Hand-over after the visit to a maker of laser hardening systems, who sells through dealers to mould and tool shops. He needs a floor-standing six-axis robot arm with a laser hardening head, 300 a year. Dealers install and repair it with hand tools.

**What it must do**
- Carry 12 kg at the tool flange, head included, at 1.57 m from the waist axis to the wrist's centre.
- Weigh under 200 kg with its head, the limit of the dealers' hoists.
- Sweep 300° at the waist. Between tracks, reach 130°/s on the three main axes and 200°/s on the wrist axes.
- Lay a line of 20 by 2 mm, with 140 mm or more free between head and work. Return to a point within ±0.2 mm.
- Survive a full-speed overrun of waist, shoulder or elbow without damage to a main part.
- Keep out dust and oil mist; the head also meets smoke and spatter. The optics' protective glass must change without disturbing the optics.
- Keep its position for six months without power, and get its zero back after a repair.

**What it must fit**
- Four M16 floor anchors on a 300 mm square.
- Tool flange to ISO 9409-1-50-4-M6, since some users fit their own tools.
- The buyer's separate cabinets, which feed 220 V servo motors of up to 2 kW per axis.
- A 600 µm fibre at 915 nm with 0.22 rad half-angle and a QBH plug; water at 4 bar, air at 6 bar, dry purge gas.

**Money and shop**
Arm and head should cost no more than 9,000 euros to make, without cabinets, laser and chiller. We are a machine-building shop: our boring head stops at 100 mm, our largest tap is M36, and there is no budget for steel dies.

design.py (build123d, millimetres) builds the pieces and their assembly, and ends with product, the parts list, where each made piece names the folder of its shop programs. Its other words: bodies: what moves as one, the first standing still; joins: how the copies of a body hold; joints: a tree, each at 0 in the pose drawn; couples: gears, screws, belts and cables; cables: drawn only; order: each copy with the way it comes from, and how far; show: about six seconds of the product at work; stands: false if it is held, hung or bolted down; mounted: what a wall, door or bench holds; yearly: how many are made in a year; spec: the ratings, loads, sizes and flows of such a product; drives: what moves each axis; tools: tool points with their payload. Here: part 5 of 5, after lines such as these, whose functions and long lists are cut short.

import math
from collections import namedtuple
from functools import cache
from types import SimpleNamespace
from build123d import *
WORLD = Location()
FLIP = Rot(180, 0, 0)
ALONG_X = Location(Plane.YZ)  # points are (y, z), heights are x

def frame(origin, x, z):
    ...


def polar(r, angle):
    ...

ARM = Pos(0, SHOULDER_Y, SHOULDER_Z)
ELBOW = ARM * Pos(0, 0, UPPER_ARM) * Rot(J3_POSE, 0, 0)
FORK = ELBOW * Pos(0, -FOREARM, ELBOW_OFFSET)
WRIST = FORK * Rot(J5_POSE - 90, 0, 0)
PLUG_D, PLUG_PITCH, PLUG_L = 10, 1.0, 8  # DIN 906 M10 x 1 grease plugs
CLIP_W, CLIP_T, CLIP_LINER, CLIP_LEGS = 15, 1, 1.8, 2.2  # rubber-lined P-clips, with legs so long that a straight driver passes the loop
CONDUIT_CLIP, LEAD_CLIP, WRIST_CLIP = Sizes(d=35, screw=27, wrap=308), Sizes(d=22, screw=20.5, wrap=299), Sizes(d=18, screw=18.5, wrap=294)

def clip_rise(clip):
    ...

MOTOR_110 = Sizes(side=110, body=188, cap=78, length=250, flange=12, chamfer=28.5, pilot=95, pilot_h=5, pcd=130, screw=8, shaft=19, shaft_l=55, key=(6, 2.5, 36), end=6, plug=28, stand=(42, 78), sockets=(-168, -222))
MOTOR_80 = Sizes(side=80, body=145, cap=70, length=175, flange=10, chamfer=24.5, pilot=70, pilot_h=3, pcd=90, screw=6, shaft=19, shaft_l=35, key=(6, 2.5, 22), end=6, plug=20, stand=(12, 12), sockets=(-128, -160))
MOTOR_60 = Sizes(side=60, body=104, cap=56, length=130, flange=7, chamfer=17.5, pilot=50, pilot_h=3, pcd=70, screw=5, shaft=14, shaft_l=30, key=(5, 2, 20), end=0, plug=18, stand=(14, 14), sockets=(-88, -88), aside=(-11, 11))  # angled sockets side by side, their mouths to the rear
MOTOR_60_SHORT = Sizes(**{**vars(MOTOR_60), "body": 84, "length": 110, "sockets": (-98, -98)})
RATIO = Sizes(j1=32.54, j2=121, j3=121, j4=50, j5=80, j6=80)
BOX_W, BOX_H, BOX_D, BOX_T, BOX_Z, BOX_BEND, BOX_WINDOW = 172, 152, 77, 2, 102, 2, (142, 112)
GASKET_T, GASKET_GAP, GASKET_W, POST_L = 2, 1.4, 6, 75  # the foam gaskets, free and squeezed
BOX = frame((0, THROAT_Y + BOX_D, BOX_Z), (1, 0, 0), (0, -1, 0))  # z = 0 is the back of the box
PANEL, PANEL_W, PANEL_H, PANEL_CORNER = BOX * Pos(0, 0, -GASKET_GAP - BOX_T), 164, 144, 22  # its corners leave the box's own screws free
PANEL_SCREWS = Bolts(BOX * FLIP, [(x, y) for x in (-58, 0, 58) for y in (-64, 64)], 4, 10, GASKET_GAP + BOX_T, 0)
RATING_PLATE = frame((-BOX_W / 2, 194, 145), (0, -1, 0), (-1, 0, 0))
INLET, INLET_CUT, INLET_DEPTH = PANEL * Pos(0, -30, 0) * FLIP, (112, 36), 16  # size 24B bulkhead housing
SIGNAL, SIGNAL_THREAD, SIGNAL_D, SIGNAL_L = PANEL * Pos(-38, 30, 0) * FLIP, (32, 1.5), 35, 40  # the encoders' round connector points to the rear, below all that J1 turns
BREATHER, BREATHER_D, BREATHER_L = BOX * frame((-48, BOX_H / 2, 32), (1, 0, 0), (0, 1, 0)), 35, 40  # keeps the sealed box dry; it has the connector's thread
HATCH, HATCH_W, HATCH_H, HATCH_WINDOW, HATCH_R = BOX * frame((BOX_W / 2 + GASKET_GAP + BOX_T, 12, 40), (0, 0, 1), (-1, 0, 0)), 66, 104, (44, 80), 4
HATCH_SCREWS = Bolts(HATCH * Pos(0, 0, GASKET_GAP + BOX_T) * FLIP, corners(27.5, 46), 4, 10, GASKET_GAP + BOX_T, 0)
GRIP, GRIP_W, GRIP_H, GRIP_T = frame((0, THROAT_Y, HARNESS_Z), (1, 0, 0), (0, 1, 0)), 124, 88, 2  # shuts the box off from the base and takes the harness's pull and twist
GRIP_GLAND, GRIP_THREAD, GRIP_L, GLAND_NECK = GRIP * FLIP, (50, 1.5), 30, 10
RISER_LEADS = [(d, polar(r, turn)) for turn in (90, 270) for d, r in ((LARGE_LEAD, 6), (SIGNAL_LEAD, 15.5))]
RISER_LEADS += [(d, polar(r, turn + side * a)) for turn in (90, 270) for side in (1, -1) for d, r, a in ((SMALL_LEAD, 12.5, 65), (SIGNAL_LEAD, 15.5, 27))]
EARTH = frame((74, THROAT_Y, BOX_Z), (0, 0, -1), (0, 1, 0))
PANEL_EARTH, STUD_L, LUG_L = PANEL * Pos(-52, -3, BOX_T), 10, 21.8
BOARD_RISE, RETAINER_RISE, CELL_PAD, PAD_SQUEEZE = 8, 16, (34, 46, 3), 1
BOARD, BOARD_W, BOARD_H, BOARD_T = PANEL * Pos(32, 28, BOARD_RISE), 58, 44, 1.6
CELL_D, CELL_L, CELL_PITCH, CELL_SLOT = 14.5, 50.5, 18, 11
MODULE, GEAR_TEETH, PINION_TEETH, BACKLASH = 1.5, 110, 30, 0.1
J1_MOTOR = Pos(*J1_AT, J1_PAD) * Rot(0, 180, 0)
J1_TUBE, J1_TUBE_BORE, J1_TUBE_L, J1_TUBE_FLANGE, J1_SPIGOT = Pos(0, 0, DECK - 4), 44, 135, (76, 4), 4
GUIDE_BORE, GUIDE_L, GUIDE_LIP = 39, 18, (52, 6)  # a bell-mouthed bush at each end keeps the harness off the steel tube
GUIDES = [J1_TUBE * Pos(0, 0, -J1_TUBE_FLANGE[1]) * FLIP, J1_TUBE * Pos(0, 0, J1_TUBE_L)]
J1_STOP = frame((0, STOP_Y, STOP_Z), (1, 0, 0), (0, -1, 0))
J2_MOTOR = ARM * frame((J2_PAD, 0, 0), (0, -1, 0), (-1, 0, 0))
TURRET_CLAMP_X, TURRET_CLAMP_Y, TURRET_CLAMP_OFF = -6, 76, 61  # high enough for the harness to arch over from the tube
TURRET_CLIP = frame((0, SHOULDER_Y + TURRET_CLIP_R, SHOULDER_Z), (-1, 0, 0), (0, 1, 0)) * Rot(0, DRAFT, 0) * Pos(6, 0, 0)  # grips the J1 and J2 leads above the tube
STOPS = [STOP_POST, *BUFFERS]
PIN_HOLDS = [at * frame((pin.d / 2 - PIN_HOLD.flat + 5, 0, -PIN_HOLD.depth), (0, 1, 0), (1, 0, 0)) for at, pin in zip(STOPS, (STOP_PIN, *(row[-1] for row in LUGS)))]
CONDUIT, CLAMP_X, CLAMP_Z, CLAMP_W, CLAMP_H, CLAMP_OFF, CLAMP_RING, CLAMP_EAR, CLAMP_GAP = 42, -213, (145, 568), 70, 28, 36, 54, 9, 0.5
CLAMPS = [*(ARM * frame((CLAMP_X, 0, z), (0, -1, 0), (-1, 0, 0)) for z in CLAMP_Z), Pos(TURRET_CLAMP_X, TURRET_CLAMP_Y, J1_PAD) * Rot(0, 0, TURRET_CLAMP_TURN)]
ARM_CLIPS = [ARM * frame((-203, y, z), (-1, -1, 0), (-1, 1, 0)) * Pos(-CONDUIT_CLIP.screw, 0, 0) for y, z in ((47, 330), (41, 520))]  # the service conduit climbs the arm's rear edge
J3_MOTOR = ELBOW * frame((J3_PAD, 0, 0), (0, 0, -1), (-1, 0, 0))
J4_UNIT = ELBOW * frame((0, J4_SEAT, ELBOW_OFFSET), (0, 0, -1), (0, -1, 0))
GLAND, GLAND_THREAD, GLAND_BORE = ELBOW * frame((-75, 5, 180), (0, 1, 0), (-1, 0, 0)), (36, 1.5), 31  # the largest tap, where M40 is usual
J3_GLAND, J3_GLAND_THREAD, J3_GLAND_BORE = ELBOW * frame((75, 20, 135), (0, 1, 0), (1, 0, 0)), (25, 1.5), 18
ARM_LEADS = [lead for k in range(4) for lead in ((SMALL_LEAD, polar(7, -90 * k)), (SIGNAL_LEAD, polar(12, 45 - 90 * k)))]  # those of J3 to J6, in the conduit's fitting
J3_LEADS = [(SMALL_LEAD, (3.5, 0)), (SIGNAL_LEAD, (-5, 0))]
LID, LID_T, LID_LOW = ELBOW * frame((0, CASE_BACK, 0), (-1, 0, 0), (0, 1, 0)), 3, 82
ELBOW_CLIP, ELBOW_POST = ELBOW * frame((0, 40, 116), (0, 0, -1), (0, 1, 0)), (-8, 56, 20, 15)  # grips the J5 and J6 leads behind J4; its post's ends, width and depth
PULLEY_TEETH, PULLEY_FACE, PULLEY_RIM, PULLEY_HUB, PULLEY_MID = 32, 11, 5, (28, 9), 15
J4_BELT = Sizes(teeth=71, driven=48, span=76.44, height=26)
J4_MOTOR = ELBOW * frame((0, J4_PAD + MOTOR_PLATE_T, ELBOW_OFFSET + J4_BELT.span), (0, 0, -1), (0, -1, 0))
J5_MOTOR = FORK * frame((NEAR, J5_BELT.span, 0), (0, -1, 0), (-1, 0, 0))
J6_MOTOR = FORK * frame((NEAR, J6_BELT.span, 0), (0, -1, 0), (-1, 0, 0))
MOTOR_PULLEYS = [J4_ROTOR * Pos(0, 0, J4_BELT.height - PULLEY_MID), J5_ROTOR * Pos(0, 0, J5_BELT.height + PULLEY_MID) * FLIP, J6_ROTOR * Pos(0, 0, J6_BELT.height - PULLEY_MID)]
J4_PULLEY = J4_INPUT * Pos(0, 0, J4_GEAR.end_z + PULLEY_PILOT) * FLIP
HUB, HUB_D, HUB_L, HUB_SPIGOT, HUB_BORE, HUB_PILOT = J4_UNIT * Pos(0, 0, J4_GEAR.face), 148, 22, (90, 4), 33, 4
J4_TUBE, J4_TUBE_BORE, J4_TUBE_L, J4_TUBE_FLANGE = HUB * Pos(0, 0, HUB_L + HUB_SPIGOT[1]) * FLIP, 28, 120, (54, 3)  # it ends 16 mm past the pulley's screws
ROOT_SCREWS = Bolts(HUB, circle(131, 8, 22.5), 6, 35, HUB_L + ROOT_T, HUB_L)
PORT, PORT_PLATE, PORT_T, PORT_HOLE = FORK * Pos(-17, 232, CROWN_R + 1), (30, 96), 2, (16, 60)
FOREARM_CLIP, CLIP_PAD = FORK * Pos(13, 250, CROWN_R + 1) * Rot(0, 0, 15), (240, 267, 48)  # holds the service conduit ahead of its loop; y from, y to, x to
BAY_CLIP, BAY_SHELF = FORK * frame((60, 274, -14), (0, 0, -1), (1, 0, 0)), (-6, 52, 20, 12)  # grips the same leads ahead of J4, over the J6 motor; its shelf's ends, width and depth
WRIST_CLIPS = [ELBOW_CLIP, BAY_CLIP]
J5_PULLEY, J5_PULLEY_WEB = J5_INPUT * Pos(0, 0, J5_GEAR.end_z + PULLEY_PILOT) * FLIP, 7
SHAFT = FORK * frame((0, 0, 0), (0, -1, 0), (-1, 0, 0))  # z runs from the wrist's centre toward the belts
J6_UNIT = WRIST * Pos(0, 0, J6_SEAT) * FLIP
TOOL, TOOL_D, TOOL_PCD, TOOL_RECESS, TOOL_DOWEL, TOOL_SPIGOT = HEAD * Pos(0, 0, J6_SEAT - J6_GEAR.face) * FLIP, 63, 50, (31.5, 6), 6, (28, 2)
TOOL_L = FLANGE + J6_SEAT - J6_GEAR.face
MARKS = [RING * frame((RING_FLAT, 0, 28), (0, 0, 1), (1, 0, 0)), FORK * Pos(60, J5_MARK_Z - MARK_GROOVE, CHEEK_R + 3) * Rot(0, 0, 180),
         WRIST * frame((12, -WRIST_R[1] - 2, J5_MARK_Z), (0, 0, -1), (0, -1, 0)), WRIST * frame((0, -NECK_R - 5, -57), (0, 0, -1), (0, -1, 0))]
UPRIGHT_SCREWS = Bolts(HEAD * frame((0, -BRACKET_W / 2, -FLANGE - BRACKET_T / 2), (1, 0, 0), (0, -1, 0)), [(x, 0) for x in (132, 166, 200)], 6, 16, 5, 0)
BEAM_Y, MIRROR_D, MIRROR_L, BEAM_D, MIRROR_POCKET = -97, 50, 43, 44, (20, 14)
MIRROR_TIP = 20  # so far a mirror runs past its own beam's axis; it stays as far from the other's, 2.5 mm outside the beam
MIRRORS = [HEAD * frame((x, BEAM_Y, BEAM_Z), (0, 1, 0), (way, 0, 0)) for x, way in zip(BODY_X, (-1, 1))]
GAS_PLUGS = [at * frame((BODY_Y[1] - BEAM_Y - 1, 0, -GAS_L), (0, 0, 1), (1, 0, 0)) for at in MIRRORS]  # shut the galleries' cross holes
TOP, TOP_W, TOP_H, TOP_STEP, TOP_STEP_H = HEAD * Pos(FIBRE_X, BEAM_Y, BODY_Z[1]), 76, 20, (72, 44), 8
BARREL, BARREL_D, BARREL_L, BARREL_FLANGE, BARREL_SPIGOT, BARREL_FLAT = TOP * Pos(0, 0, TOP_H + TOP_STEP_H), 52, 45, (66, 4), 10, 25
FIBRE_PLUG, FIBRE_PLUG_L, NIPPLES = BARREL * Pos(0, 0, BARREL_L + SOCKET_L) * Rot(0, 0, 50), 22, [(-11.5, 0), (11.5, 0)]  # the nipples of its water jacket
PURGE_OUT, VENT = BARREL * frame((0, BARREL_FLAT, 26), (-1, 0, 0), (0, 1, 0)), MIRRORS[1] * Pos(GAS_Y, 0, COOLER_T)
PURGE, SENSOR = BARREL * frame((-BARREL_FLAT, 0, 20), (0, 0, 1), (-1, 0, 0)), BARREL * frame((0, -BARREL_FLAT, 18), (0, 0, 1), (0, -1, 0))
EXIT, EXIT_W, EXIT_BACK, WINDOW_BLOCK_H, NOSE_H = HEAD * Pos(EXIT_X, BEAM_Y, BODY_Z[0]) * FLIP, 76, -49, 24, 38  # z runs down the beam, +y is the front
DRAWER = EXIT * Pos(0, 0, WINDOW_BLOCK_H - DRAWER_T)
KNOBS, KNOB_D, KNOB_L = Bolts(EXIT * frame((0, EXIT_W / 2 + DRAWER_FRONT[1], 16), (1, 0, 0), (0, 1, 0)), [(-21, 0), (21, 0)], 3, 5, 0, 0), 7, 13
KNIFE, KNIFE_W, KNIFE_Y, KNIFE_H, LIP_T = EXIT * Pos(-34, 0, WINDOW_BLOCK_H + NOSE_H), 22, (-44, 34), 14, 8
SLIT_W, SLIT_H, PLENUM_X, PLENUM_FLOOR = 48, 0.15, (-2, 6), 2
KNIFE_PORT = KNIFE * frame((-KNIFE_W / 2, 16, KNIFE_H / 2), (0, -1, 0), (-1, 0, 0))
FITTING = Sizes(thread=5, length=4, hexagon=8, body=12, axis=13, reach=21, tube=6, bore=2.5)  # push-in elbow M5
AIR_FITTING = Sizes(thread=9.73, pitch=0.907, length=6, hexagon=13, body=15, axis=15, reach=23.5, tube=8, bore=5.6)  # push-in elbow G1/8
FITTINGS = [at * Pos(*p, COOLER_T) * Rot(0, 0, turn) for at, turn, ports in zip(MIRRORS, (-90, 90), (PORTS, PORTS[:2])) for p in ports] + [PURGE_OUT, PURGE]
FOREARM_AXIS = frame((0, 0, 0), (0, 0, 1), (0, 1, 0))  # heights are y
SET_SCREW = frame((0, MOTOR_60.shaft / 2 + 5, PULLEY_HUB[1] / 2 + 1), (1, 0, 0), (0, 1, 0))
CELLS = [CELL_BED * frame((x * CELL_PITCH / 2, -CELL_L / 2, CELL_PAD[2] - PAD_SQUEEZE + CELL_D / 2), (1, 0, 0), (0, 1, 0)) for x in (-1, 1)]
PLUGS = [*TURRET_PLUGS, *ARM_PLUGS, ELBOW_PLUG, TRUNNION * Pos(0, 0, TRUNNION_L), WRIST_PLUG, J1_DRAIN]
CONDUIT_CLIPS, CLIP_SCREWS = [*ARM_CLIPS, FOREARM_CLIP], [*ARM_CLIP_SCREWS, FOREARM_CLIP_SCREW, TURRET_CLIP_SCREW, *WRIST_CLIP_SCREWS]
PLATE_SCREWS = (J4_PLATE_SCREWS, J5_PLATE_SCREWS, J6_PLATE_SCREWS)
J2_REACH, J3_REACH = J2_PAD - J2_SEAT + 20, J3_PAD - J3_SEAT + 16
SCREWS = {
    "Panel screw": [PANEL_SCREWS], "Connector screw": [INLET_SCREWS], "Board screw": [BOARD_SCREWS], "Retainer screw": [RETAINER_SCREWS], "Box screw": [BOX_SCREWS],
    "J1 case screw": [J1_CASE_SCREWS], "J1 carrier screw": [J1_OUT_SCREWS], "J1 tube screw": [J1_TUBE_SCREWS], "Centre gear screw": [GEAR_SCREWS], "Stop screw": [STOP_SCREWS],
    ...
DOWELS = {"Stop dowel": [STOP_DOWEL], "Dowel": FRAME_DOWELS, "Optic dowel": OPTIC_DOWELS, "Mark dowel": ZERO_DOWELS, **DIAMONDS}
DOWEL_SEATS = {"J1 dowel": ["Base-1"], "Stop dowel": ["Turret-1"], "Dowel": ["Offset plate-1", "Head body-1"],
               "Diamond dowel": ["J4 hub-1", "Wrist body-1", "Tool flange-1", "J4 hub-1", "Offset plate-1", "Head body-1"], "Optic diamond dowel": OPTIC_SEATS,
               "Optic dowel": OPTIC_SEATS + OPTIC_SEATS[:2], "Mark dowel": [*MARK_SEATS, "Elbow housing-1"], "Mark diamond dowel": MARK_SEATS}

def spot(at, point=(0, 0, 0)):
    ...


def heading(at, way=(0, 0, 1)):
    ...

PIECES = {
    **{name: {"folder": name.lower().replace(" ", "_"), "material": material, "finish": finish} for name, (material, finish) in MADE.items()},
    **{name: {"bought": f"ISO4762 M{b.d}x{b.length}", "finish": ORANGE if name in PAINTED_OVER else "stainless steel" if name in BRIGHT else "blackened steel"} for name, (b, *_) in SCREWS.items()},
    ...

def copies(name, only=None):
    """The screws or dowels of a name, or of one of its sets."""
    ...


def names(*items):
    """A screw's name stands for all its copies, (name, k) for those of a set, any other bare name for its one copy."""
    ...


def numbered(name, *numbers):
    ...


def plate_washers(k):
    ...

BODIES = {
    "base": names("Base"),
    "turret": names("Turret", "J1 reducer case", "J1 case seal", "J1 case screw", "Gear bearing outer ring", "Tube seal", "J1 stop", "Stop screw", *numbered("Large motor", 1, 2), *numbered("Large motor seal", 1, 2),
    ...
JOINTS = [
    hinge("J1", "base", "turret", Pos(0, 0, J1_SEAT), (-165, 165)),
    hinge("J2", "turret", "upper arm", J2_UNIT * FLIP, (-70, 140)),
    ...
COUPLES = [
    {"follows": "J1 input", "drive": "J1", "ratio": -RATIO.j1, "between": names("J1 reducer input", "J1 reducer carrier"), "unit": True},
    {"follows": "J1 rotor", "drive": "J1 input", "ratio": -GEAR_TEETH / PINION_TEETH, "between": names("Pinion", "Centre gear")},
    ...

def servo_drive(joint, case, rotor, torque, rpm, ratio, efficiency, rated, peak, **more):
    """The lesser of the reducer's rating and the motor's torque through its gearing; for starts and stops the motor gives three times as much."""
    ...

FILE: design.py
DRIVES = [
    servo_drive("J1", "Large motor-1", "Large rotor-1", 7.6, 3000, RATIO.j1 * GEAR_TEETH / PINION_TEETH, 0.75, 490, 1225),
    servo_drive("J2", "Large motor-2", "Large rotor-2", 7.6, 3000, RATIO.j2, 0.85, 784, 1960),
    servo_drive("J3", "J3 motor", "J3 rotor", 3.2, 3000, RATIO.j3, 0.85, 412, 1030),
    servo_drive("J4", "Small motor-1", "Small rotor-1", 1.27, 3000, RATIO.j4 * J4_BELT.driven / PULLEY_TEETH, 0.7, 76, 216),
    servo_drive("J5", "Small motor-2", "Small rotor-2", 1.27, 3000, RATIO.j5, 0.7, 63, 137),
    servo_drive("J6", "J6 motor", "J6 rotor", 0.64, 4800, RATIO.j6, 0.65, 29, 56, **{"with": "J5"}),
]


# ---------------------------------------------------------------- order of assembly
def put(at, travel, *items):
    """The items come in against the frame's z."""
    return {"put": names(*items), "from": heading(at), "travel": travel}


def drive(name, k=0):
    bolts = SCREWS[name][k]
    return put(bolts.frame, bolts.length + 4, (name, k))


def dowel(name, k=0):
    """Pins are pressed into their piece while it lies on the anvil, so that no bearing takes the force."""
    pins = DOWELS[name][k]
    return put(pins.frame, pins.length, (name, k))


def pin_pair(kind, k):
    return dowel(f"{kind} dowel", k), dowel(f"{kind} diamond dowel", k)


def group(name, first, *steps):
    return {"group": name, "steps": [{"put": names(*first)}, *steps]}


def fit(name, at, travel, first, *steps):
    """Builds a group aside and puts it on."""
    return [group(name, first, *steps), put(at, travel, f"@{name}")]


def belt_motor(k, case, rotor, at):
    pulley = MOTOR_PULLEYS[k - 4]
    return (case, rotor), put(at, 40, f"Motor plate-{k - 3}"), drive(f"J{k} motor screw"), put(at, 40, f"Motor pulley-{k - 3}"), put(pulley * SET_SCREW, 12, f"Pulley set screw-{k - 3}")


def mark(k):
    return put(MARKS[k], 10, f"Zero mark-{k + 1}"), drive("Mark screw", k)


def clamp(k):
    return put(CLAMPS[k], 10, f"Clamp saddle-{k + 1}"), put(CLAMPS[k], 10, f"Clamp cap-{k + 1}"), drive("Clamp screw", k)


def conduit_clip(k):
    return put(CONDUIT_CLIPS[k], 5, f"Conduit clip-{k + 1}", f"Conduit clip liner-{k + 1}"), drive("Clip screw", k)


def wrist_clip(k):
    return put(WRIST_CLIPS[k], 5, f"Wrist lead clip-{k + 1}", f"Wrist lead clip liner-{k + 1}"), drive("Clip screw", k + 4)


def plug(k):
    return put(PLUGS[k], PLUG_L + 16, f"Grease plug-{k + 1}")


def belt(k):
    return {"put": [f"J{k} belt-1"], "in_place": "threaded"}  # an endless belt, laid over its pulleys while the motor stands at the near end of its slots


def plate_screws(k):
    return put(PLATE_SCREWS[k - 4].frame, 3, *plate_washers(k)), drive(f"J{k} plate screw")


def buffer(k, sleeve, pin):
    return put(STOPS[k], 40, sleeve), put(STOPS[k], 70, pin), put(PIN_HOLDS[k], 16, f"Pin set screw-{k + 1}")


def end_screw(k):
    return put(SCREWS["End screw"][k].frame, 6, f"End washer-{k + 1}"), drive("End screw", k)


def cooled_mirror(k):
    at, n = MIRRORS[k], k + 1
    return (put(GAS_PLUGS[k], 10, f"Gas plug-{n}"),
            *fit(f"mirror {n}", at, MIRROR_L + MIRROR_TIP + 5, [f"Mirror cooler-{n}"], *pin_pair("Optic", k), dowel("Optic dowel", k + 4), put(at * FLIP, 5, f"Mirror seal-{n}", f"Gas seal-{n}"),
                 put(at * FLIP, 8, f"Mirror-{n}"), drive("Mirror screw", k), put(at * FLIP, MIRROR_L + MIRROR_TIP, f"Chamber seal-{n}")), drive("Cooler screw", k))


NEAR_SIDE, FAR_SIDE = frame((0, 0, 0), (0, 1, 0), (-1, 0, 0)), ALONG_X
PANEL_NUTS, HATCH_NUTS = (numbered(name, *range(1, len(bolts.points) + 1)) for name, bolts in (("Panel nut", PANEL_SCREWS), ("Battery cover nut", HATCH_SCREWS)))
ORDER = [
    {"put": names("Base")}, *buffer(0, "J1 buffer", "Stop pin-1"), dowel("J1 dowel"), plug(8), put(EARTH, 5, "Earth washer-1"), put(EARTH, 5, "Earth lug-1"), drive("Earth screw"),
    *fit("turret", WORLD, 60, ["Turret"], dowel("Stop dowel"),
         *fit("J1 reducer", FLIP, 110, ["J1 reducer case", "J1 reducer carrier", "J1 reducer input"], put(WORLD, 10, "Centre gear"), drive("Centre gear screw"),
              put(WORLD, 14, "Gear bearing outer ring", "Gear bearing inner ring"), put(WORLD, 60, "J1 case seal")),
         drive("J1 case screw"), put(WORLD, 12, "Tube seal"), put(FLIP, 5, "Tube flange seal"), put(FLIP, J1_TUBE_L + 5, "J1 cable tube"), drive("J1 tube screw"), put(FLIP, 15, "J1 face seal", "Drain seal"),
         *(put(at, GUIDE_L + 5, f"Cable guide-{k}") for k, at in enumerate(GUIDES, 1))),
    drive("J1 carrier screw"), put(J1_STOP, 16, "J1 stop"), drive("Stop screw"), plug(0), plug(1), plug(2),
    put(WORLD, 10, "Turret saddle"), put(WORLD, 10, "Clamp cap-3"), drive("Turret clamp screw"), put(TURRET_CLIP, 5, "Lead clip", "Lead clip liner"), drive("Clip screw", 3),
    *fit("J1 motor", WORLD, 70, ["Large motor-1", "Large rotor-1"], put(J1_MOTOR, 60, "Large motor seal-1"), put(J1_MOTOR, 60, "Pinion"), put(J1_MOTOR, 5, "Pinion washer"), drive("Pinion screw")), drive("J1 motor screw"),
    *fit("J2 reducer", NEAR_SIDE, 80, ["J2 reducer case", "J2 reducer output"], put(FAR_SIDE, 30, "J2 case seal"), put(NEAR_SIDE, 5, "J2 face seal")), drive("J2 case screw"),
    *fit("J2 motor", FAR_SIDE, J2_REACH + 5, ["Large motor-2", "Large rotor-2"], put(J2_MOTOR, 60, "Large motor seal-2"), put(J2_MOTOR, 60, "J2 input gear"), drive("J2 input screw")), drive("J2 motor screw"),
    *fit("upper arm", NEAR_SIDE, 40, ["Upper arm"], *buffer(1, "Stop buffer-1", "Stop pin-2"), *buffer(2, "Stop buffer-2", "Stop pin-3"), *buffer(3, "J3 buffer", "J3 stop pin"),
         plug(3), plug(4), *clamp(0), *clamp(1), *conduit_clip(0), *conduit_clip(1)), drive("J2 arm screw"),
    *fit("elbow", FAR_SIDE, 50, ["Elbow housing"], dowel("Mark dowel", 4), plug(5), drive("Tie screw"),
         *fit("J3 reducer", NEAR_SIDE, 60, ["J3 reducer case", "J3 reducer output"], put(FAR_SIDE, 30, "J3 case seal"), put(NEAR_SIDE, 5, "J3 face seal")), drive("J3 case screw"),
         *fit("J3 motor", FAR_SIDE, 190, ["J3 motor", "J3 rotor"], put(J3_MOTOR, 40, "J3 motor seal"), put(J3_MOTOR, 40, "J3 input gear"), drive("J3 input screw")), drive("J3 motor screw"),
         *fit("J4 reducer", J4_UNIT, 60, ["J4 reducer case", "J4 reducer output", "J4 reducer input"], put(J4_PULLEY, 10, "J4 pulley"), drive("J4 pulley screw")), drive("J4 case screw"), belt(4),
         *fit("J4 motor", J4_MOTOR * FLIP, 190, *belt_motor(4, "Small motor-1", "Small rotor-1", J4_MOTOR)), *plate_screws(4), *wrist_clip(0),
         *fit("ring", J4_UNIT, 30, ["J4 ring"], *pin_pair("Mark", 0)), drive("Ring screw"), *mark(0),
         *fit("hub", J4_UNIT, 25, ["J4 hub"], dowel("Diamond dowel", 0), dowel("Diamond dowel", 3)), drive("J4 hub screw"), put(J4_UNIT, J4_TUBE_L + 5, "J4 cable tube"), drive("J4 tube screw"),
         put(GLAND, 14, "Conduit gland"), put(J3_GLAND, 14, "J3 cable gland")), drive("J3 arm screw"),
    *fit("forearm", J4_UNIT, 15, ["Forearm"], *pin_pair("Mark", 1), *fit("wrist body", J4_UNIT, 130, ["Wrist body"], dowel("Diamond dowel", 1), *pin_pair("Mark", 2), *pin_pair("Mark", 3)),
         *fit("J5 reducer", NEAR_SIDE, 35, ["J5 reducer case", "J5 reducer output", "J5 reducer input"], put(J5_PULLEY, 10, "J5 pulley"), drive("J5 pulley screw")), drive("J5 case screw"),
         *fit("bevel shaft", FAR_SIDE, 185, ["Bevel sleeve"], put(FAR_SIDE, 15, "Wrist seal"), put(NEAR_SIDE, 10, "Shaft bearing outer ring-2", "Shaft bearing inner ring-2"), put(FAR_SIDE, 80, "Bevel shaft"),
              put(FAR_SIDE, 25, "Shaft bearing outer ring-1", "Shaft bearing inner ring-1"), put(SHAFT * ALONG_X, 5, *numbered("Shaft key", 1, 2)), put(FAR_SIDE, 20, "Mitre gear-1"), *end_screw(0)),
         drive("J5 output screw"), *fit("trunnion", FAR_SIDE, 50, ["Trunnion"], put(NEAR_SIDE, 28, "Cheek bearing outer ring", "Cheek bearing inner ring")), drive("Trunnion screw"), plug(6), plug(7),
         *fit("J6 reducer", J6_UNIT, 60, ["J6 reducer case", "J6 reducer output", "J6 reducer input"], put(WRIST, 60, "J6 case seal"), put(WRIST, 20, "Mitre gear-2"), *end_screw(1)), drive("J6 case screw"),
         *fit("J5 motor", NEAR_SIDE, 140, *belt_motor(5, "Small motor-2", "Small rotor-2", J5_MOTOR)), belt(5), *plate_screws(5),
         put(NEAR_SIDE, 25, "J6 pulley"), *end_screw(2), *fit("J6 motor", NEAR_SIDE, 120, *belt_motor(6, "J6 motor", "J6 rotor", J6_MOTOR)), belt(6), *plate_screws(6), *wrist_clip(1),
         put(NEAR_SIDE, 45, "Cover gasket-1"), put(NEAR_SIDE, 45, "Belt cover"), drive("Belt cover screw"), put(PORT, 5, "Port gasket"), put(PORT, 5, "Port plate"), drive("Port screw"), *conduit_clip(2), *mark(1), *mark(2), *mark(3)),
    *({"put": [copy], "path": [spot(Rot(HUB.orientation), (0, 0, 45)), spot(Rot(HUB.orientation), (x, y, 0))]} for copy, (x, y) in zip(copies("Forearm screw"), ROOT_SCREWS.points)),
    put(FAR_SIDE, 15, "Cover gasket-2"), put(FAR_SIDE, 15, "Cheek cover"), drive("Cheek cover screw"), put(LID, 10, "Elbow gasket"), put(LID, 10, "Elbow cover"), drive("Elbow cover screw"),
    *fit("tool flange", TOOL, 10, ["Tool flange"], put(TOOL, 10, "Flange dowel"), dowel("Diamond dowel", 2)), drive("Flange screw"),
    *fit("offset plate", TOOL, 12, ["Offset plate"], dowel("Dowel", 0), dowel("Diamond dowel", 4)), drive("Bracket screw"), put(UPRIGHT_SCREWS.frame, 10, "Upright"), drive("Upright screw"),

    *fit("head", UPRIGHT_SCREWS.frame, 20, ["Head body"], dowel("Dowel", 1), dowel("Diamond dowel", 5), *pin_pair("Optic", 2), *pin_pair("Optic", 3),
         *cooled_mirror(0), *cooled_mirror(1), put(TOP, 10, "Lens block"), drive("Lens block screw"), put(TOP, 20, "Collimator lens"), put(TOP, 20, "Lens ring-1"),
         put(TOP, 16, "Collimator barrel"), drive("Barrel screw"), put(TOP, 14, "Fibre socket", "Fibre plug"), put(SENSOR, 10, "Stray light sensor"), put(VENT, 8, "Purge vent"),  # the plug is locked in last, with its fibre
         *fit("window block", EXIT, 10, ["Window block"], put(EXIT * FLIP, 8, "Line lens"), put(EXIT * FLIP, 8, "Lens ring-2")), put(EXIT, 10, "Nose block"), drive("Nose screw"),
         *fit("drawer", KNOBS.frame, 80, ["Window drawer"], put(DRAWER, 10, "Protective window"), put(DRAWER, 8, "Window keeper"), put(DRAWER * FLIP, 8, "Window ring"),
              put(KNOBS.frame, 8, *numbered("Drawer knob", 1, 2))), drive("Drawer screw"),
         put(EXIT, 10, "Air knife"), put(EXIT, 10, "Jet lip"), drive("Knife screw"), put(KNIFE_PORT, 10, "Air fitting"), put(EXIT, 10, *numbered("Shield post", 1, 2)), put(EXIT, 10, "Spatter shield"), drive("Shield screw"),
         *(put(at, 8, f"Hose fitting-{k}") for k, at in enumerate(FITTINGS, 1))), drive("Head screw"),
    *fit("gland plate", GRIP, GRIP_L + 5, ["Gland plate"], put(GRIP_GLAND, 14, "Harness gland"), put(GRIP, 12, "Gland nut")), drive("Gland plate screw"),
    put(BOX * FLIP, 12, *numbered("Box post", 1, 2, 3, 4)), put(BOX * FLIP, POST_L + 5, "Box gasket"),
    *fit("box", BOX * FLIP, BOX_D + 5, ["Connector box"], put(BOX, 5, *PANEL_NUTS), put(HATCH, 5, *HATCH_NUTS), put(RATING_PLATE, 5, "Rating plate"), put(BREATHER, 14, "Breather"), put(BREATHER * FLIP, 12, "Breather nut")),
    put(BOX * FLIP, 5, *numbered("Box washer", 1, 2, 3, 4)), drive("Box screw"), put(BOX * FLIP, 5, "Panel gasket"),
    *fit("panel", BOX * FLIP, 30, ["Connector panel"], put(PANEL * FLIP, BOARD_RISE + 4, *numbered("Board standoff", 1, 2, 3, 4)), put(PANEL, 5, *numbered("Connector nut", 1, 2, 3, 4)),
         put(PANEL * FLIP, STUD_L + 4, "Earth stud"), *(put(PANEL, STUD_L, copy) for copy in ("Earth washer-2", "Earth lug-2", "Earth nut")),
         put(INLET, 20, "Harness connector"), drive("Connector screw"), put(SIGNAL, 14, "Signal connector"), put(PANEL, 12, "Signal nut"), put(PANEL, 5, "Battery board"), drive("Board screw")), drive("Panel screw"),
    put(HATCH * FLIP, 5, "Battery gasket"),
    *fit("cells", HATCH * FLIP, 30, ["Battery cover"], put(HATCH * FLIP, RETAINER_RISE + 4, *numbered("Retainer standoff", 1, 2)), put(HATCH, 5, "Cell pad"), put(HATCH, 5, *numbered("Encoder cell", 1, 2)),
         put(HATCH, 10, "Cell retainer"), drive("Retainer screw")), drive("Battery cover screw"),
]


# ---------------------------------------------------------------- cables
def on(body, at, point=(0, 0, 0), way=(0, 0, 1)):
    return [body, spot(at, point), heading(at, way)]


def course(*rows):
    """Points (body, x, y, z) become ways, each headed from the one before to the one after; rows that have their way keep it."""
    places = [Vector(*(r[1] if len(r) == 3 else r[1:])) for r in rows]
    return [r if len(r) == 3 else on(r[0], Pos(p), way=tuple((p - places[k - 1]).normalized() + (places[k + 1] - p).normalized())) for k, (r, p) in enumerate(zip(rows, places))]


def strand(route, at, place):
    """One of the leads that lie side by side along a route, untwisted; place is where it lies in a frame at the route's start."""
    out, ahead, side = [], Vector(*route[0][2]), (at * Pos(*place)).position - at.position
    for body, point, way in route:
        behind, ahead = ahead, Vector(*way)
        side -= (behind + ahead) * side.dot(ahead) / (1 + behind.dot(ahead))
        out.append([body, spot(Pos(Vector(*point) + side)), way])
    return out


def strand_to(route, at, place):
    """The same, placed in a frame at the route's end."""
    return strand(route[::-1], at, place)[::-1]


def coil(body, at, rows):
    """Points (radius, angle, height) round a frame's z, for a course."""
    return [(body, *spot(at, (*polar(r, angle), z))) for r, angle, z in rows]


def gripped(body, at):
    """The straight way through a clip of the wrist's leads."""
    return [on(body, at, (0, y, clip_rise(WRIST_CLIP)), FRONT) for y in (CLIP_W / 3, -CLIP_W / 3)]


def socket(body, at, m, k):
    if m is MOTOR_110:
        return on(body, at, (m.plug / 2 - m.side / 2 - m.stand[k], 0, m.sockets[k] + m.plug), DOWN)
    if m in (MOTOR_60, MOTOR_60_SHORT):
        return on(body, at, (-(m.side + m.stand[k]) / 2, m.aside[k], m.sockets[k] - m.plug / 2))
    return on(body, at, (-m.side / 2 - m.stand[k], 0, m.sockets[k]), RIGHT)


def hose_end(k, way=-1):
    return on("head", FITTINGS[k], (FITTING.reach, 0, FITTING.axis), (way, 0, 0))


def port(k):
    return spot(FITTINGS[k], (0, 0, 2))


def cable(d, through, finish="black rubber"):
    return {"d": d, "finish": finish, "through": through}


UP, DOWN, FRONT, BACK, LEFT, RIGHT = (0, 0, 1), (0, 0, -1), (0, -1, 0), (0, 1, 0), (-1, 0, 0), (1, 0, 0)
CONTACTS = INLET * Pos(0, 0, -INLET_DEPTH) * FLIP
# Between the base's gland and the grips on the turret the harness lies in a loose turn: 0.95 m or more is free for J1's 165 degrees each way
J1_LOOP = [(76, 25, 60), (104, -45, 32), (104, -125, 34), (102, -196, 32), (56, -257, 75), (29, -303, 123)]
RISER = course(*(on("base", GRIP_GLAND, (0, 0, z)) for z in (-GLAND_NECK, GRIP_L)), *coil("base", WORLD, J1_LOOP), on("base", GUIDES[0], (0, 0, GUIDE_LIP[1]), DOWN), on("base", GUIDES[1], (0, 0, GUIDE_LIP[1])))
# Between the turret's clamp and the arm's the conduit has 0.88 m, enough for bends of 3.5 diameters at every angle of J2
J2_LOOP = [on(body, WORLD, point, way) for body, point, way in (
    ("turret", (-89, 185, 375), (-0.88, 0.32, -0.36)), ("turret", (-184, 138, 333), (-0.6, -0.77, -0.22)), ("turret", (-245, 32, 321), (-0.42, -0.91, 0)),
    ("turret", (-289, -81, 327), (-0.3, -0.95, 0.08)), ("upper arm", (-311, -190, 370), (0, -0.66, 0.75)), ("upper arm", (-282, -200, 479), (0.4, 0.45, 0.8)))]
TRUNK = course(*(on("turret", CLAMPS[2], (0, y, TURRET_CLAMP_OFF), BACK) for y in (-CLAMP_H / 2 - 2, CLAMP_H / 2 + 6)), *J2_LOOP,
               *(on("upper arm", ARM, (CLAMP_X - CLAMP_OFF, 0, z), UP) for z in (CLAMP_Z[0] - CLAMP_H / 2, CLAMP_Z[1] + CLAMP_H / 2)), ("upper arm", -305, -150, 1160), ("upper arm", -258, -185, 1268), on("elbow", GLAND, (0, 0, 22), DOWN))
INTO_ELBOW = [*TRUNK, on("elbow", GLAND, (0, 0, -GLAND_NECK), DOWN)]
# The J5 and J6 leads are gripped on each side of J4, and coiled in the forearm between: 1 m or more is free for its 180 degrees each way
J4_COIL = [(36, -5, 467), *((39, -55 - 60 * k, 440 - 9 * k) for k in range(13))]
INTO_J4 = [on("elbow", ELBOW, (-33, 43, 132), (6, 7, -13)), *gripped("elbow", ELBOW_CLIP), on("elbow", ELBOW, (37, 19, 111), (0, -1, -0.1)), on("elbow", ELBOW, (18, -16, 108), (-3, -2, -0.3)), on("forearm", J4_TUBE, (0, 0, J4_TUBE_L + 6), DOWN)]
PAST_J4 = course(on("forearm", J4_TUBE, (0, 0, -4), DOWN), *coil("forearm", FORK * FOREARM_AXIS, J4_COIL), *(("forearm", *spot(FORK, p)) for p in ((-26, 324, -28), (54, 316, -26))), *gripped("forearm", BAY_CLIP))
J4_LEADS = [polar(r, 5 + 90 * k) for k, r in enumerate((4.3, 5.9, 4.3, 5.9), 2)]  # those of J5 and J6, in the J4 tube
J6_TURNS = [[((73, 243, 13), (1, 0, 3)), ((87, 284, 36), (0, 8, -3))], [((76, 250, 14), (1, 2, 12)), ((79, 280, 37), (2, 14, -1))]]  # ahead of the clip, those of J6 turn back to their sockets
CLIP_LEADS = [(-5.5, 0), (0, 7.5), (5.5, 0), (0, -7.5)]  # those of J1 and J2, in the turret's clip


def motor_leads(k):
    """Power with brake (k = 0) or encoder (k = 1), from its connector on the box to each of the six motors."""
    def riser(j):
        x, y = place = RISER_LEADS[2 * j + k][1]
        return [on("base", SIGNAL, (0.7 * x, -0.7 * y, -GLAND_NECK), DOWN) if k else on("base", CONTACTS, (1.4 * x, y, 0)), *strand(RISER, GRIP_GLAND, place)]

    def on_turret(j):
        x, z = CLIP_LEADS[2 * j + k]
        low = 418 + 22 * j + 10 * k
        return [*riser(j), on("turret", TURRET_CLIP, (x, 0, clip_rise(LEAD_CLIP) + z), BACK), on("turret", WORLD, (6 - x, 14, 494 - z), (0.3, 1, 0)), on("turret", WORLD, (110, 66, low), (1, -0.1, -0.3))]

    def in_elbow(j, turn):
        place = ARM_LEADS[2 * j + k - 4][1]
        return [*riser(j), *strand_to(INTO_ELBOW, GLAND, place), on("elbow", GLAND * Pos(*place, -GLAND_NECK) * Rot(0, 0, turn), (24, 0, -27), (1, 0, -0.1))]

    def in_forearm(j):
        place = J4_LEADS[2 * j + k - 8]
        return [*in_elbow(j, 15 * j - 30), *strand_to(INTO_J4, J4_TUBE, place), *strand(PAST_J4, J4_TUBE, place)]

    ways = [
        [*on_turret(0), socket("turret", J1_MOTOR, MOTOR_110, k)],
        [*on_turret(1), on("turret", WORLD, (170 + 40 * k, 10, 445), (0.2, -1, 0)), socket("turret", J2_MOTOR, MOTOR_110, k)],
        [*in_elbow(2, 80), on("elbow", ELBOW, (-14, 16, 126 - 8 * k), (2, 0, -1)), *(on("elbow", J3_GLAND, (*J3_LEADS[k][1], z)) for z in (-GLAND_NECK, 4)), socket("elbow", J3_MOTOR, MOTOR_80, k)],
        [*in_elbow(3, 0), on("elbow", ELBOW, (-24 - 9 * k, 72, 159), (1, 0.15, -1)), socket("elbow", J4_MOTOR * Rot(0, 0, 180), MOTOR_60, k)],
        [*in_forearm(4), socket("forearm", J5_MOTOR, MOTOR_60, k)],
        [*in_forearm(5), *(on("forearm", FORK, *row) for row in J6_TURNS[k]), socket("forearm", J6_MOTOR, MOTOR_60_SHORT, k)],
    ]
    return [cable(RISER_LEADS[2 * j + k][0], way) for j, way in enumerate(ways)]


# The service conduit stays outside the robot. It rises from a free loop on the floor, 2.5 m long for J1's swing, of which the end is drawn
# The clip on the forearm leaves it a loop of 1 m for the wrist. Its bends have 120 mm radius or more: 0.25 % of strain in the fibre's core, a quarter of its proof test.
SERVICE = [
    on("base", WORLD, (400, 640, CONDUIT_CLIP.d / 2), (-0.65, -0.75, 0)), on("turret", WORLD, (185, 390, 170), (-0.45, -0.5, 0.75)), on("upper arm", WORLD, (-80, 80, 530), (-0.42, -0.55, 0.72)),
    *(on("upper arm", at, (0, 0, clip_rise(CONDUIT_CLIP)), BACK) for at in ARM_CLIPS),
    *(on(body, WORLD, point, way) for body, point, way in (
        ("upper arm", (-228, -153, 1132), (0.15, -0.59, 0.79)), ("elbow", (-254, -299, 1247), (-0.44, -0.89, 0.13)), ("elbow", (-340, -461, 1193), (-0.2, -0.59, -0.79)),
        ("elbow", (-316, -505, 1088), (0.6, -0.14, -0.79)), ("forearm", (-143, -503, 1024), (1, -0.06, 0.04)))),
    on("forearm", FOREARM_CLIP, (0, 0, clip_rise(CONDUIT_CLIP)), FRONT),
    *(on(body, WORLD, point, way) for body, point, way in (
        ("forearm", (-71, -733, 829), (-0.91, -0.23, -0.35)), ("forearm", (-192, -804, 842), (-0.52, -0.74, 0.45)), ("forearm", (-199, -904, 898), (0.41, -0.83, 0.4)),
        ("wrist", (-110, -975, 918), (0.97, -0.26, -0.08)), ("head", (61, -918, 878), (0.76, 0.6, -0.22)))),
]


def past_socket(angle):
    return [on("head", FIBRE_PLUG, (*polar(r, angle), z), (*polar(lean, angle), -1)) for r, z, lean in ((19, FIBRE_PLUG_L, 0.25), (31, -36, 0.05))]


def service(d, angle, finish, *ends):
    """The fibre runs in the conduit's middle, the other lines round it at their angles."""
    place = (0, 0) if angle is None else polar(9.5, angle)
    return cable(d, [*strand_to([*SERVICE, on("head", FIBRE_PLUG, way=DOWN)], FIBRE_PLUG, place)[:-1], *ends], finish)


# The cabinet, with its fuses and its 380 / 220 V transformer, is left out. Through the harness connector it supplies:
#   six servo drivers on a 310 V DC link: J1 and J2 10 A (30 A peak, 1.5 mm2), J3 5.5 A (17 A), J4 and J5 2.8 A (8.4 A), J6 1.6 A (4.8 A), these 0.75 mm2;
#   protective earth, by 4 mm2 to the base's own screw and to the panel's stud, by serrated washers to the box, and by a core of each power cable to its motor and so to each link;
#   24 V DC, 4 A, for the six holding brakes, each on its driver's brake output and on a pair of 0.34 mm2 in its power cable.
# Through the signal connector: 5 V DC, 1.5 A, for the six absolute encoders, each on its driver's serial input by its own shielded cable.
# While the cabinet is off, the two cells give 3.6 V, 0.6 mA, through the battery board's diodes, fuse and resistor to the encoders' backup cores.
# The two-channel stop button, door switches and enabling switch open the drivers' torque-off inputs, drop the brakes and disable the laser.
# The service conduit brings the fibre with its seating and heat interlock, the stray light sensor's 24 V lead to an analogue input,
# water to and from the fibre's plug and to and from the mirrors, dry purge gas, and air for the knife.
# The J5 and J6 leads have plugs in the elbow housing, so that the J4 belt can be changed behind its cover; they are not drawn
CLEAR = "#d8d8d0 plastic"
CABLES = [
    cable(CONDUIT, TRUNK, "#17171a plastic"), cable(CONDUIT_CLIP.d, SERVICE, "#17171a plastic"),
    *motor_leads(0), *motor_leads(1),
    service(9, None, "#b8b8b4 plastic", on("head", FIBRE_PLUG, (0, 0, FIBRE_PLUG_L), DOWN)),
    *(service(FITTING.tube, angle, CLEAR, on("head", FIBRE_PLUG, (*point, FIBRE_PLUG_L), DOWN)) for angle, point in zip((180, 0), NIPPLES)),
    service(FITTING.tube, 90, CLEAR, *past_socket(95), on("head", TOP, (-54, 8, 30), (-0.7, -0.4, -1)), hose_end(0)),
    service(FITTING.tube, 315, CLEAR, *past_socket(340), on("head", TOP, (62, 14, 22), (1, -0.2, -0.4)), hose_end(3)),
    service(FITTING.tube, 135, CLEAR, past_socket(135)[0], hose_end(6)),
    service(AIR_FITTING.tube, 45, CLEAR, past_socket(45)[0], on("head", BARREL, (12, 37, 45), (0.4, 0.2, -1)), on("head", TOP, (52, 50, 26), (0.7, 0.3, -1)), on("head", EXIT, (28, -58, -50), UP), on("head", EXIT, (20, -58, 30), (-0.6, 0, 1)),
            on("head", EXIT, (-30, -60, 64), (-1, 0, 0.2)), on("head", EXIT, (-60, -28, 69), BACK), on("head", KNIFE_PORT, (AIR_FITTING.reach, 0, AIR_FITTING.axis), LEFT)),
    service(4, 270, "black rubber", *past_socket(290), on("head", SENSOR, (0, -10, 11), BACK)),
    cable(FITTING.tube, [hose_end(1, 1), *(on("head", TOP, (x, 44, 10), (1, 0.3 * s, 0.2 * s)) for x, s in ((-36, 1), (72, -1))), hose_end(4)], CLEAR),
    cable(FITTING.tube, [hose_end(5, 1), hose_end(2)], CLEAR),
    *(cable(2.5, [on("base", at, (0, 0, CELL_L)), *(on("base", WORLD, *row) for row in (((68, 201 - 18 * k, 154), LEFT), ((20, 196 - 18 * k, 160), LEFT), ((-2, 192 - 18 * k, 138), DOWN), ((24, 190 - 12 * k, 120 - 4 * k), RIGHT))),
                  on("base", BOARD, (22, 7 - 14 * k, BOARD_T + 6), DOWN)], "red plastic") for k, at in enumerate(CELLS)),  # long enough for the cover to come 120 mm out
    cable(4, [on("base", BOARD, (-8, 0, BOARD_T + 6)), on("base", WORLD, (0, 200, 131), LEFT), on("base", SIGNAL, (0, 0, -GLAND_NECK))], "grey plastic"),
    cable(3.6, [on("base", CONTACTS, (50, 0, 0)), on("base", WORLD, (68, 176, 60), (0.3, -1, 0)), on("base", EARTH, (LUG_L, 0, 3.8), LEFT)], "#9bb522 plastic"),
    cable(3.6, [on("base", CONTACTS, (-50, 0, 0)), on("base", WORLD, (-32, 196, 90), (1, 0, 0.7)), on("base", WORLD, (-14, 214, 99), BACK), on("base", PANEL_EARTH, (LUG_L, 0, 3.8), LEFT)], "#9bb522 plastic"),
]

product = {
    "name": "Six-axis laser robot arm",
    "yearly": 300,
    "pieces": PIECES,
    "bodies": BODIES,
    "joins": [
        *([copy, "Connector panel-1", "press"] for copy in numbered("Board standoff", 1, 2, 3, 4) + numbered("Connector nut", 1, 2, 3, 4)),  # self-clinching: the sheet flows into their grooves
        ["Rating plate-1", "Connector box-1", "glue"], ["Cell pad-1", "Battery cover-1", "glue"], ["Tube seal-1", "Turret-1", "press"], ["Flange dowel-1", "Tool flange-1", "press"],
        ["Gear bearing inner ring-1", "Centre gear-1", "press"], ["Cheek bearing inner ring-1", "Trunnion-1", "press"],
        *([copy, "Connector box-1", "press"] for copy in PANEL_NUTS + HATCH_NUTS), ["Earth stud-1", "Connector panel-1", "press"],
        *([copy, "Battery cover-1", "press"] for copy in numbered("Retainer standoff", 1, 2)),
        *([copy, "J1 cable tube-1", "snap"] for copy in numbered("Cable guide", 1, 2)),
        *([copy, seat_copy, "press"] for name, seats in DOWEL_SEATS.items() for k, seat_copy in enumerate(seats) for copy in copies(name, k)),
        ["Wrist seal-1", "Bevel sleeve-1", "press"], ["Window keeper-1", "Window drawer-1", "press"],
    ],
    "joints": JOINTS,
    "couples": COUPLES,
    "drives": DRIVES,
    "tools": [{"on": "Tool flange-1", "at": spot(TOOL, (0, 0, TOOL_L)), "payload_kg": 12}],
    "cables": CABLES,
    "order": ORDER,
    "show": [
        {"move": {"J1": -25, "J2": 22, "J3": -22, "J6": 25}, "seconds": 1.2},
        {"move": {"J1": 15, "J6": -15}, "seconds": 1.3, "steady": True},
        {"move": {"J1": -80, "J2": -10, "J3": -35, "J4": 60, "J5": -45, "J6": 45}, "seconds": 1.2},
        {"move": {"J1": 90, "J2": 30, "J3": -20, "J4": 0, "J5": -10, "J6": -60}, "seconds": 1.6},
        {"move": {"J1": 0, "J2": 0, "J3": 0, "J5": 0, "J6": 0}, "seconds": 1.1},
    ],
    "stands": False,
    "mounted": ["Base-1"],
    "spec": {
        "grams": 167000,
        "mates": [["Tool flange-1", "PCD 50"]],
        "volts": 220,
        "flows": [  # the water passes the two mirrors in turn, by a hose, and wets only brass and copper; the fibre's plug has a circuit of its own
            *({"of": "water", "bar": 4, "in": port(a), "out": port(b), "bore": 2} for a, b in ((0, 1), (4, 3))),
            {"of": "water", "bar": 4, **{end: spot(FIBRE_PLUG, (*point, FIBRE_PLUG_L - 2)) for end, point in zip(("in", "out"), NIPPLES)}, "bore": 2},
            {"of": "air", "bar": 6, "in": spot(KNIFE_PORT, (0, 0, 2)), "out": spot(KNIFE, (KNIFE_W / 2 - 1, 0, KNIFE_H - SLIT_H / 2)), "bore": 0.1},
        ],
    },
}
